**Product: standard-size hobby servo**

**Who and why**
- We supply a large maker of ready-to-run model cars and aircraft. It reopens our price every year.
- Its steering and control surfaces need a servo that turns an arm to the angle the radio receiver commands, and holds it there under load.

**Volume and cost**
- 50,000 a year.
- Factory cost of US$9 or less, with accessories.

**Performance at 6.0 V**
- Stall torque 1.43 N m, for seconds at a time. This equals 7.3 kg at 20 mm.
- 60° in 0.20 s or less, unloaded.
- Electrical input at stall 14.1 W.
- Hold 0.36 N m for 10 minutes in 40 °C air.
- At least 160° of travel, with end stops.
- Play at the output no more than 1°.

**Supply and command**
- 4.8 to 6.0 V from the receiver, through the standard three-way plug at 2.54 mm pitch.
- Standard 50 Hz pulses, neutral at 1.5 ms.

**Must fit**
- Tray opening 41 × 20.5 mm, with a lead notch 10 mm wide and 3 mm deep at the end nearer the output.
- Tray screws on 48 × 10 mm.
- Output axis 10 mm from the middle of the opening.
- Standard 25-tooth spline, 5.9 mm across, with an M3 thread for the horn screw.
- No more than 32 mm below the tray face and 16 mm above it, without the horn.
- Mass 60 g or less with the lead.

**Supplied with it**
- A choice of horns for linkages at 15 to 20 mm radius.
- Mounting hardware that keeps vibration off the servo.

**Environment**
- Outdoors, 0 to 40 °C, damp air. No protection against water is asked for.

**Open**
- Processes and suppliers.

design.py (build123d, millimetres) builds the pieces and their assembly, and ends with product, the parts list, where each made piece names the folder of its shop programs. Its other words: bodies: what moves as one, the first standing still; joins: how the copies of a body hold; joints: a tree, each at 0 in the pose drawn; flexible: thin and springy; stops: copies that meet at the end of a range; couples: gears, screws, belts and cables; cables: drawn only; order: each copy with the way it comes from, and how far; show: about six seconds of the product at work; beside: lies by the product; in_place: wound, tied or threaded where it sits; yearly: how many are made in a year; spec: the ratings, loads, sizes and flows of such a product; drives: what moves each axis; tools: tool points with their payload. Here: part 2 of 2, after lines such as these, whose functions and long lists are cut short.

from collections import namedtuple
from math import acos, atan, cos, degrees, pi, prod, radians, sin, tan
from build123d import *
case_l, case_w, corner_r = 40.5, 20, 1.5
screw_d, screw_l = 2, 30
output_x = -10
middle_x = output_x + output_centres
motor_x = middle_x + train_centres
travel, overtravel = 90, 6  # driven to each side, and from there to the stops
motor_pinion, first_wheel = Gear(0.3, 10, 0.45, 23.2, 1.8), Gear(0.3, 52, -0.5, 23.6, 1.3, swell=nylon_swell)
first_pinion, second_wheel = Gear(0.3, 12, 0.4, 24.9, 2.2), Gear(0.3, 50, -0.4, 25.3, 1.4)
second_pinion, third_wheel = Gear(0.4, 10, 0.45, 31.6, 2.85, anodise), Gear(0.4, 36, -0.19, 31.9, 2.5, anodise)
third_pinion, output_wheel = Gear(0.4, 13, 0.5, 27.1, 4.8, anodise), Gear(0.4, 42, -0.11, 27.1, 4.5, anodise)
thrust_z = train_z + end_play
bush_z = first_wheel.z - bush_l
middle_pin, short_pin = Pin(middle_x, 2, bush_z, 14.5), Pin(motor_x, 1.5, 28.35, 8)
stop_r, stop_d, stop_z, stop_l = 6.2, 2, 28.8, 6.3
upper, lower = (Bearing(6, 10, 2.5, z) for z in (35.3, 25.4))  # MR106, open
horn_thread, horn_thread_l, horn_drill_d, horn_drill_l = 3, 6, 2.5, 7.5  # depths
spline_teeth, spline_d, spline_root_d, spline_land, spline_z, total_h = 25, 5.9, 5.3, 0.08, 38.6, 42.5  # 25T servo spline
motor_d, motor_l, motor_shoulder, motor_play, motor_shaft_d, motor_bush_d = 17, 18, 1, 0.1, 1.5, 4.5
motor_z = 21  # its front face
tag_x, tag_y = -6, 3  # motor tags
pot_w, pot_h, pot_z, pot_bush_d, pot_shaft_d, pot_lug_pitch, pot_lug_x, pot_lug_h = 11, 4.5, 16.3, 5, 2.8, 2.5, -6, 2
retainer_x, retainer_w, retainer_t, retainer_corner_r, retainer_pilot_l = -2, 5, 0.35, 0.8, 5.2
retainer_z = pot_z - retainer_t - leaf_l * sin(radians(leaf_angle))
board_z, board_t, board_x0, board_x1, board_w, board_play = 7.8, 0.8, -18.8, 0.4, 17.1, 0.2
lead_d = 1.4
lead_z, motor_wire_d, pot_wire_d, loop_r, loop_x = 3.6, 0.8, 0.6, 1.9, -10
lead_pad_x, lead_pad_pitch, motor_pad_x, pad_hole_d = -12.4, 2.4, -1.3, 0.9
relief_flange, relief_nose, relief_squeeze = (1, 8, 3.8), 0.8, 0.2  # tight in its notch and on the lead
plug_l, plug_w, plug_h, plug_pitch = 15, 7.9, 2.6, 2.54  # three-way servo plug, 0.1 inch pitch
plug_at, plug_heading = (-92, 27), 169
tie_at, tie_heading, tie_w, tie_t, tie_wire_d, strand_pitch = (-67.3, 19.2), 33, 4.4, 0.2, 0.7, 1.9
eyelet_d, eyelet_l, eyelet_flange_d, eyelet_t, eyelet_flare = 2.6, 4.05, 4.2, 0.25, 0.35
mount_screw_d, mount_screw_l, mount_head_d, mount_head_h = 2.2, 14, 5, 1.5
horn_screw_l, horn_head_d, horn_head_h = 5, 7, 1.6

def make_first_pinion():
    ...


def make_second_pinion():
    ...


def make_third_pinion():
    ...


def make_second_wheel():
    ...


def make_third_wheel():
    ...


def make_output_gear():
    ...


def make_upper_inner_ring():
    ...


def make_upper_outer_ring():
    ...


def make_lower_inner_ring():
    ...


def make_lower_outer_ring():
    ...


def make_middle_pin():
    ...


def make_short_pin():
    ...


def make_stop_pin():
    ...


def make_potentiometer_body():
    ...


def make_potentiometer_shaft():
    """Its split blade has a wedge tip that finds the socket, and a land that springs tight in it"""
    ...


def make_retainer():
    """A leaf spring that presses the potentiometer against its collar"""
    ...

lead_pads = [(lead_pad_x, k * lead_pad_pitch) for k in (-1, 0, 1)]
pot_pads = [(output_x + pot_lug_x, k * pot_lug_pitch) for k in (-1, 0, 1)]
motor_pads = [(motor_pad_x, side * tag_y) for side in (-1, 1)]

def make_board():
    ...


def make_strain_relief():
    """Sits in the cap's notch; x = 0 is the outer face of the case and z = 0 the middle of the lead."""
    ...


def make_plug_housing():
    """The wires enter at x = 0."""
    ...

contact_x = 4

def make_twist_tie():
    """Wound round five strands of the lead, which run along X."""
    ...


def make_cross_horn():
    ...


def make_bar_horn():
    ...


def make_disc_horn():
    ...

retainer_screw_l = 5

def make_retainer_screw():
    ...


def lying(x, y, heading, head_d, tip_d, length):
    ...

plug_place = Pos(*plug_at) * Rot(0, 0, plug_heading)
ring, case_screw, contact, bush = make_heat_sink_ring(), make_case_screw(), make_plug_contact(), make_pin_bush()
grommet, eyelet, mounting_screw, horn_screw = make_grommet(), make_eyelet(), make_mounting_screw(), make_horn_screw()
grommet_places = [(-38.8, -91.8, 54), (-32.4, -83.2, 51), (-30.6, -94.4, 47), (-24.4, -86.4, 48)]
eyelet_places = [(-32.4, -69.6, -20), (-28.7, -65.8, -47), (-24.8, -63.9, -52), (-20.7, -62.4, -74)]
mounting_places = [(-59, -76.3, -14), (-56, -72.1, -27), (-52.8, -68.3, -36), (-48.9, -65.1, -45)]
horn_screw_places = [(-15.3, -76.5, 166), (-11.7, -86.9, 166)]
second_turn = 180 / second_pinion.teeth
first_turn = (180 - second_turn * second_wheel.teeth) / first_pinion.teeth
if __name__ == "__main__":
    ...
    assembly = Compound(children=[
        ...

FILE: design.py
        Location((middle_x, 0, first_pinion.z), (0, 0, first_turn)) * make_first_pinion(),  # First pinion-1
        Location((motor_x, 0, second_wheel.z), (0, 0, second_turn)) * make_second_wheel(),  # Second wheel-1
        Location((motor_x, 0, second_pinion.z), (0, 0, second_turn)) * make_second_pinion(),  # Second pinion-1
        Location((middle_x, 0, third_wheel.z)) * make_third_wheel(),  # Third wheel-1
        Location((middle_x, 0, third_pinion.z)) * make_third_pinion(),  # Third pinion-1
        Location((output_x, 0, output_wheel.z)) * make_output_gear(),  # Output gear-1
        Location((output_x - stop_r, 0, stop_z)) * make_stop_pin(),  # Stop pin-1
        *[Location((middle_x, 0, z)) * bush for z in (bush_z, thrust_z)],  # Pin bush
        Location((middle_x, 0, middle_pin.z)) * make_middle_pin(),  # Middle pin-1
        Location((motor_x, 0, short_pin.z)) * make_short_pin(),  # Short pin-1
        Location((output_x, 0, upper.z)) * make_upper_inner_ring(),  # Upper inner ring-1
        Location((output_x, 0, upper.z)) * make_upper_outer_ring(),  # Upper outer ring-1
        Location((output_x, 0, lower.z)) * make_lower_inner_ring(),  # Lower inner ring-1
        Location((output_x, 0, lower.z)) * make_lower_outer_ring(),  # Lower outer ring-1
        Location((output_x, 0, pot_z)) * make_potentiometer_body(),  # Potentiometer body-1
        Location((output_x, 0, pot_z)) * make_potentiometer_shaft(),  # Potentiometer shaft-1
        Location((retainer_x, 0, retainer_z)) * make_retainer(),  # Retainer-1
        Location((retainer_x, 0, retainer_z), (180, 0, 0)) * make_retainer_screw(),  # Retainer screw-1
        Location((0, 0, board_z)) * make_board(),  # Board-1
        Location((-case_l / 2, 0, lead_z)) * make_strain_relief(),  # Strain relief-1
        plug_place * make_plug_housing(),  # Plug housing-1
        *[plug_place * Location((contact_x, k * plug_pitch, plug_h / 2)) * contact for k in (-1, 0, 1)],  # Plug contact
        Location((*tie_at, 0), (0, 0, tie_heading)) * make_twist_tie(),  # Twist tie-1
        Location((7.4, -59.8, 0), (0, 0, 65)) * make_cross_horn(),  # Cross horn-1
        Location((37, -46.8, 0), (0, 0, 110.5)) * make_bar_horn(),  # Bar horn-1
        Location((66.5, -34.1, 0), (0, 0, 114)) * make_disc_horn(),  # Disc horn-1
        *[Location((x, y, 0), (0, 0, turn)) * grommet for x, y, turn in grommet_places],  # Grommet
        *[lying(*place, eyelet_flange_d, eyelet_d, eyelet_l) * eyelet for place in eyelet_places],  # Eyelet
        *[lying(*place, mount_head_d, mount_screw_d, mount_screw_l - 1.8) * mounting_screw for place in mounting_places],  # Mounting screw
        *[lying(*place, horn_head_d, horn_thread, horn_screw_l - 0.35) * horn_screw for place in horn_screw_places],  # Horn screw
    ])


def heading_to(angle):
    return [cos(radians(angle)), sin(radians(angle)), 0]


def in_bundle(strand, along):
    """A point on one of the five strands under the tie, and its heading."""
    (ux, uy, _), across, way = heading_to(tie_heading), (strand - 2) * strand_pitch, 1 if strand % 2 else -1
    return tie_at[0] + way * along * ux - across * uy, tie_at[1] + way * along * uy + across * ux, tie_heading + (way < 0) * 180


def on_edge(*points):
    return [(x, y, edge_z, heading, 90) for x, y, heading in points]


def under_tie(strand):
    return on_edge(*[in_bundle(strand, along) for along in (-tie_w / 2, tie_w / 2)])


# The bow of the lead: x, y, height, heading, and the ribbon's roll from flat (0) to on edge (90)
edge_z = tie_t + 1.5 * lead_d + 0.1
bow = [(-27, 3.4, 5, 130, 0), (-33.5, 8.6, 4.8, 156, 0), (-46, 12.6, 3.6, 164, 20), (-58, 16.5, edge_z, 172, 90), *under_tie(0),
       *on_edge((-68, 2, 268), (-72.5, -6, 195), (-80.5, 0, 110), (-78, 11, 38)), *under_tie(1),
       *on_edge((-56, 19.5, -15), (-48, 17.8, 0), (-43.6, 23.6, 100), (-52, 29.5, 195)), *under_tie(2),
       *on_edge((-78.5, 12.5, 212), (-88, 9.5, 170), (-94.5, 16.5, 90), (-88, 22, -8), (-76, 19, 0)), *under_tie(3),
       *on_edge((-58.5, 30, 55), (-56, 40, 95), (-61.5, 46.5, 175), (-66.2, 40.5, 270), (-65.5, 31, 265)), *under_tie(4),
       (-78, 23, 2, 168, 55)]


def lead_core(k):
    """One core of the lead, from its hole in the board to its contact; k is -1 (signal), 0 (plus) or 1 (minus)."""
    nose_x = -case_l / 2 - relief_flange[0] - relief_nose
    points = [([*lead_pads[k + 1], board_z], [0, 0, -1]), ([lead_pad_x - 4.8, k * lead_d, lead_z], [-1, 0, 0]), ([nose_x, k * lead_d, lead_z], [-1, 0, 0])]
    for x, y, z, heading, roll in bow:
        ux, uy, _ = heading_to(heading)
        side, rise = k * lead_d * cos(radians(roll)), -k * lead_d * sin(radians(roll))
        points.append(([x + side * uy, y - side * ux, z + rise], [ux, uy, 0]))
    ux, uy, _ = heading_to(plug_heading)
    points += [([plug_at[0] + a * ux + k * plug_pitch * uy, plug_at[1] + a * uy - k * plug_pitch * ux, plug_h / 2], [ux, uy, 0]) for a in (-0.5, contact_x)]
    return [["case", at, way] for at, way in points]


def pot_wire(x, y):
    """From the board to a lug, with a loop that lets the board be lifted out."""
    lug_z = pot_z - pot_lug_h + 0.5
    low_z = lug_z - 2 * loop_r
    way = [(x, board_z + board_t, [0, 0, 1]), (x + 2.4, low_z, [1, 0, 0]), (loop_x, low_z, [1, 0, 0]), (loop_x + loop_r, low_z + loop_r, [0, 0, 1]),
           (loop_x, lug_z, [-1, 0, 0]), (x + 0.55, lug_z, [-1, 0, 0])]
    return [["case", [at_x, y, at_z], heading] for at_x, at_z, heading in way]


def motor_wire(x, y):
    """From the board, under the edge of the can, to a tag."""
    low_z = motor_z - motor_l - motor_wire_d / 2 - 0.05
    way = [(x, board_z, [0, 0, -1]), (motor_x - motor_d / 2 + 0.5, low_z, [1, 0, 0]), (motor_x + tag_x - 0.9, low_z, [1, 0, 0])]
    return [["case", [at_x, y, at_z], heading] for at_x, at_z, heading in way]


def bought(name, finish, material, grams, **more):
    return {"bought": name, "finish": finish, "material": material, "grams": grams, **more}


def forming_thread(length):
    return [{"male": True, "d": screw_d, "pitch": -0.6, "from": [0, 0, 0], "to": [0, 0, -length]}]


def copies(name, count):
    return [f"{name}-{k + 1}" for k in range(count)]


def spindle(name, body, x, z):
    return {"name": name, "type": "hinge", "on": "case", "moves": body, "at": [x, 0, z], "axis": [0, 0, 1]}


def drop(*names, way=1, travel=30):
    return {"put": list(names), "from": [0, 0, way], "travel": travel}


smoked = "#2b2022 plastic"
horn_black = "#3a3436 plastic"
volts, motor_rpm, motor_ohms, motor_idle_amps = 6, 16000, 2.45, 0.12
feed_ohms, running_amps, stage_efficiency = 0.1, 0.25, 0.93  # lead and bridge; with the train idling; a greased mesh with its pin
motor_name = f"brushed DC can motor {motor_d} x {motor_l}, {volts} V {volts / motor_ohms:.1f} A stall, {motor_rpm} rpm"
pot_name = "servo potentiometer 5k, 11 mm, 220 degrees, split blade"
bearing_name = "ball bearing MR106 6x10x2.5"
plug_name = "servo plug 3-way 2.54 mm 3 A"
accessories = ["Cross horn-1", "Bar horn-1", "Disc horn-1", *copies("Grommet", 4), *copies("Eyelet", 4), *copies("Mounting screw", 4), *copies("Horn screw", 2)]
stall_torque = 1.43
stages = [(motor_pinion, first_wheel), (first_pinion, second_wheel), (second_pinion, third_wheel), (third_pinion, output_wheel)]
ratio = prod(wheel.teeth / pinion.teeth for pinion, wheel in stages)
torque_per_amp = (volts - motor_idle_amps * motor_ohms) / (motor_rpm * pi / 30)
stall_amps = volts / (motor_ohms + feed_ohms)
peak_torque = torque_per_amp * (stall_amps - motor_idle_amps) * ratio * stage_efficiency ** len(stages)
free_speed = degrees((volts - running_amps * (motor_ohms + feed_ohms)) / torque_per_amp) / ratio

product = {
    "name": "Standard metal-gear hobby servo with heat-sink band",
    "yearly": 50000,
    "pieces": {
        "Gear cover": {"folder": "gear_cover", "material": "PC", "finish": smoked},
        "Middle case": {"folder": "middle_case", "material": "PC", "finish": smoked},
        "Bottom cap": {"folder": "bottom_cap", "material": "PC", "finish": smoked},
        "Heat sink ring": {"folder": "heat_sink_ring", "material": "aluminium A380", "finish": "aluminium"},
        "Label": {"folder": "label", "material": "PET", "finish": "#d4d2d8 plastic"},
        "Motor pinion": {"folder": "motor_pinion", "material": "brass C360", "finish": "brass"},
        "First wheel": {"folder": "first_wheel", "material": "PA6", "finish": "white plastic"},
        "First pinion": {"folder": "first_pinion", "material": "brass C360", "finish": "brass"},
        "Second wheel": {"folder": "second_wheel", "material": "brass C360", "finish": "brass"},
        "Second pinion": {"folder": "second_pinion", "material": "aluminium 7075-T6", "finish": "aluminium"},
        "Third wheel": {"folder": "third_wheel", "material": "aluminium 7075-T6", "finish": "aluminium"},
        "Third pinion": {"folder": "third_pinion", "material": "aluminium 7075-T6", "finish": "aluminium"},
        "Output gear": {"folder": "output_gear", "material": "aluminium 7075-T6", "finish": "aluminium"},
        "Pin bush": {"folder": "pin_bush", "material": "brass C360", "finish": "brass"},
        "Retainer": {"folder": "retainer", "material": "stainless spring steel 301", "finish": "steel", "flexible": True},
        "Board": {"folder": "board", "material": "FR4", "finish": "green"},
        "Strain relief": {"folder": "strain_relief", "material": "rubber NBR", "finish": "black rubber"},
        "Cross horn": {"folder": "cross_horn", "material": "PA6-GF30", "finish": horn_black},
        "Bar horn": {"folder": "bar_horn", "material": "PA6-GF30", "finish": horn_black},
        "Disc horn": {"folder": "disc_horn", "material": "PA6-GF30", "finish": horn_black},
        "Grommet": {"folder": "grommet", "material": "rubber NBR", "finish": "black rubber"},
        "Motor can": bought(motor_name, "zinc steel", "steel", 12.5),
        "Motor rotor": bought(motor_name, "copper", "steel", 5.5),
        "Potentiometer body": bought(pot_name, "black plastic", "plastic", 1),
        "Potentiometer shaft": bought(pot_name, "brass", "brass", 0.8),
        "Upper inner ring": bought(bearing_name, "steel", "steel", 0.2),
        "Upper outer ring": bought(bearing_name, "steel", "steel", 0.4),
        "Lower inner ring": bought(bearing_name, "steel", "steel", 0.2),
        "Lower outer ring": bought(bearing_name, "steel", "steel", 0.4),
        "Middle pin": bought(f"hardened ground pin h6 {middle_pin.d}x{middle_pin.length}", "steel", "steel", 0.36),
        "Short pin": bought(f"hardened ground pin h6 {short_pin.d}x{short_pin.length}", "steel", "steel", 0.11),
        "Stop pin": bought(f"hardened needle roller DIN 5402 {stop_d}x{stop_l}", "steel", "steel", 0.15),
        "Case screw": bought("thread-forming pan-head screw 2x30, nickel plated", "nickel", "steel", 0.7, threads=forming_thread(screw_l)),
        "Retainer screw": bought("thread-forming pan-head screw 2x5, nickel plated", "nickel", "steel", 0.17, threads=forming_thread(retainer_screw_l)),
        "Plug housing": bought(plug_name, "white plastic", "plastic", 0.2),
        "Plug contact": bought(plug_name, "gold", "brass", 0.07),
        "Twist tie": bought("foil twist tie 4 mm", "gold", "steel", 0.1, flexible=True),
        "Eyelet": bought("brass servo eyelet 2.6x4.3", "brass", "brass", 0.07),
        "Mounting screw": bought("truss-head tapping screw 2.2x14, nickel plated", "nickel", "steel", 0.5),
        "Horn screw": bought("truss-head screw M3x5 with locking patch", "blackened steel", "steel", 0.65),
    },
    "bodies": {
        "case": ["Middle case-1"],
        "output": ["Output gear-1", "Stop pin-1", "Upper inner ring-1", "Lower outer ring-1", "Potentiometer shaft-1"],
        "third gear": ["Third wheel-1", "Third pinion-1"],
        "second gear": ["Second wheel-1", "Second pinion-1"],
        "first gear": ["First wheel-1", "First pinion-1"],
        "rotor": ["Motor rotor-1", "Motor pinion-1"],
    },
    "joins": [
        ["Motor pinion-1", "Motor rotor-1", "press"],
        ["First pinion-1", "First wheel-1", "press"],
        ["Second pinion-1", "Second wheel-1", "press"],
        ["Third pinion-1", "Third wheel-1", "press"],
        ["Stop pin-1", "Output gear-1", "press"],
        ["Upper inner ring-1", "Output gear-1", "press"],
        ["Lower outer ring-1", "Output gear-1", "press"],
        ["Potentiometer body-1", "Middle case-1", "press"],
        ["Pin bush-1", "Middle case-1", "press"],
        ["Pin bush-2", "Gear cover-1", "press"],
        ["Upper outer ring-1", "Gear cover-1", "press"],
        ["Lower inner ring-1", "Middle case-1", "press"],
        ["Short pin-1", "Middle case-1", "press"],
        ["Short pin-1", "Gear cover-1", "press"],
        ["Motor can-1", "Middle case-1", "glue"],  # thermal compound fills its gap to the rings
        ["Label-1", "Gear cover-1", "glue"],
    ],
    "joints": [
        {**spindle("output", "output", output_x, upper.z), "range": [-travel, travel]},
        spindle("third", "third gear", middle_x, third_wheel.z),
        spindle("second", "second gear", motor_x, second_pinion.z),
        spindle("first", "first gear", middle_x, first_pinion.z),
        spindle("motor", "rotor", motor_x, motor_z),
    ],
    "stops": [{"joint": "output", "at": at, "between": ["Stop pin-1", "Gear cover-1"]} for at in (-travel - overtravel, travel + overtravel)],
    # Teeth and pins run in a PTFE-filled silicone grease, which PC bears
    "couples": [
        {"follows": "third", "drive": "output", "ratio": -output_wheel.teeth / third_pinion.teeth, "between": ["Third pinion-1", "Output gear-1"]},
        {"follows": "second", "drive": "third", "ratio": -third_wheel.teeth / second_pinion.teeth, "between": ["Second pinion-1", "Third wheel-1"]},
        {"follows": "first", "drive": "second", "ratio": -second_wheel.teeth / first_pinion.teeth, "between": ["First pinion-1", "Second wheel-1"]},
        {"follows": "motor", "drive": "first", "ratio": -first_wheel.teeth / motor_pinion.teeth, "between": ["Motor pinion-1", "First wheel-1"]},
    ],
    # The stall torque is for seconds only; a quarter of it can be held
    "drives": [{"joint": "output", "by": ["Motor can-1", "Motor rotor-1"], "rated": round(peak_torque / 4, 2), "peak": round(peak_torque, 2),
                "speed": round(free_speed), "brake": False}],
    "tools": [{"on": "Output gear-1", "at": [output_x, 0, total_h], "payload_kg": 7.3}],
    # Supply: 4.8 to 6 V from the receiver, 0.25 A running free and 2.35 A stalled, by the red and brown cores (22 AWG) to J1.
    # Logic rail: 3.3 V, 4 mA, from the regulator U2, for the controller U1 and the potentiometer.
    # Command: pulses at 50 Hz, 1.5 ms at neutral and 90 degrees a millisecond, by the orange core to J1 and U1, which keeps them inside the travel.
    # Motor: H-bridge Q1 to Q4 (5 A or more, 0.05 ohm), by two wires (26 AWG) from J2 to its tags.
    # Motor current: U1 reads it through a 0.01 ohm shunt and an amplifier, limits it to what gives 1.43 N m (2.35 A at 252:1, 1.99 A at 300:1), and cuts it to 0.68 A when it has stayed above that for some seconds.
    # Potentiometer: the logic rail and U1's converter, by three wires (30 AWG) from the board, the wiper in the middle.
    # There is no brake or stop button: pulling the plug cuts the drive.
    "cables": [
        *[{"d": lead_d, "finish": colour, "through": lead_core(k)} for k, colour in ((-1, "#e8804e plastic"), (0, "#c8241c plastic"), (1, "#7a3c22 plastic"))],
        *[{"d": motor_wire_d, "finish": colour, "through": motor_wire(*pad)} for pad, colour in zip(motor_pads, ("red plastic", "black plastic"))],
        *[{"d": pot_wire_d, "finish": colour, "through": pot_wire(*pad)} for pad, colour in zip(pot_pads, ("red plastic", "yellow plastic", "green plastic"))],
    ],
    "order": [
        {"put": ["Middle case-1"]},
        drop("Pin bush-1"),
        drop("Potentiometer body-1", "Potentiometer shaft-1", way=-1),
        drop("Retainer-1", way=-1),
        drop("Retainer screw-1", way=-1),
        {"group": "motor", "steps": [{"put": ["Motor can-1", "Motor rotor-1"]}, drop("Motor pinion-1")]},
        drop("@motor", way=-1),
        drop("Heat sink ring-1", way=-1),
        drop("Heat sink ring-2", way=-1),
        drop("Board-1", way=-1),
        drop("Strain relief-1", way=-1),  # it is first pushed onto the lead, before that is soldered to the board
        {"group": "first gear", "steps": [{"put": ["First wheel-1"]}, drop("First pinion-1")]},
        {"put": ["@first gear"], "path": [[0, 0, 2.2], [0, 5, 0], [0, 0, 15]]},
        drop("Middle pin-1", "Short pin-1"),
        {"group": "second gear", "steps": [{"put": ["Second wheel-1"]}, drop("Second pinion-1")]},
        drop("@second gear"),
        # Both bearings are pressed home with the output gear on an anvil, each by its tight ring
        {"group": "output", "steps": [{"put": ["Output gear-1"]}, drop("Stop pin-1"), drop("Upper inner ring-1", "Upper outer ring-1"),
                                      drop("Lower inner ring-1", "Lower outer ring-1", way=-1)]},
        {"group": "third gear", "steps": [{"put": ["Third wheel-1"]}, drop("Third pinion-1", way=-1)]},
        # The third wheel lies between the output wheel and the upper bearing, so the two gears go in together, in mesh
        {"group": "last stage", "steps": [{"put": ["@output"]}, {"put": ["@third gear"], "from": [1, 0, 0], "travel": 30}]},
        drop("@last stage"),
        {"group": "cover", "steps": [{"put": ["Gear cover-1"]}, drop("Pin bush-2", way=-1)]},
        drop("@cover"),
        drop("Bottom cap-1", way=-1),
        drop(*copies("Case screw", 4), way=-1, travel=40),
        drop("Label-1"),
        drop("Plug housing-1", *copies("Plug contact", 3)),  # the lead comes with its plug crimped on
        {"put": ["Twist tie-1"], "in_place": "tied"},
        *[drop(name) for name in accessories],
    ],
    "beside": accessories,
    "show": [{"move": {"output": travel}, "seconds": 1.2}, {"move": {"output": -travel}, "seconds": 2}, {"move": {"output": 45}, "seconds": 1.4},
             {"move": {"output": -45}, "seconds": 1}, {"move": {"output": 0}, "seconds": 0.6}],
    # The mass is that of the servo with its lead, without horns and hardware
    "spec": {"grams": 54, "volts": volts, "watts": round(volts * stall_amps, 1), "loads": [{"joint": "output", "newton_metres": stall_torque}]},
}
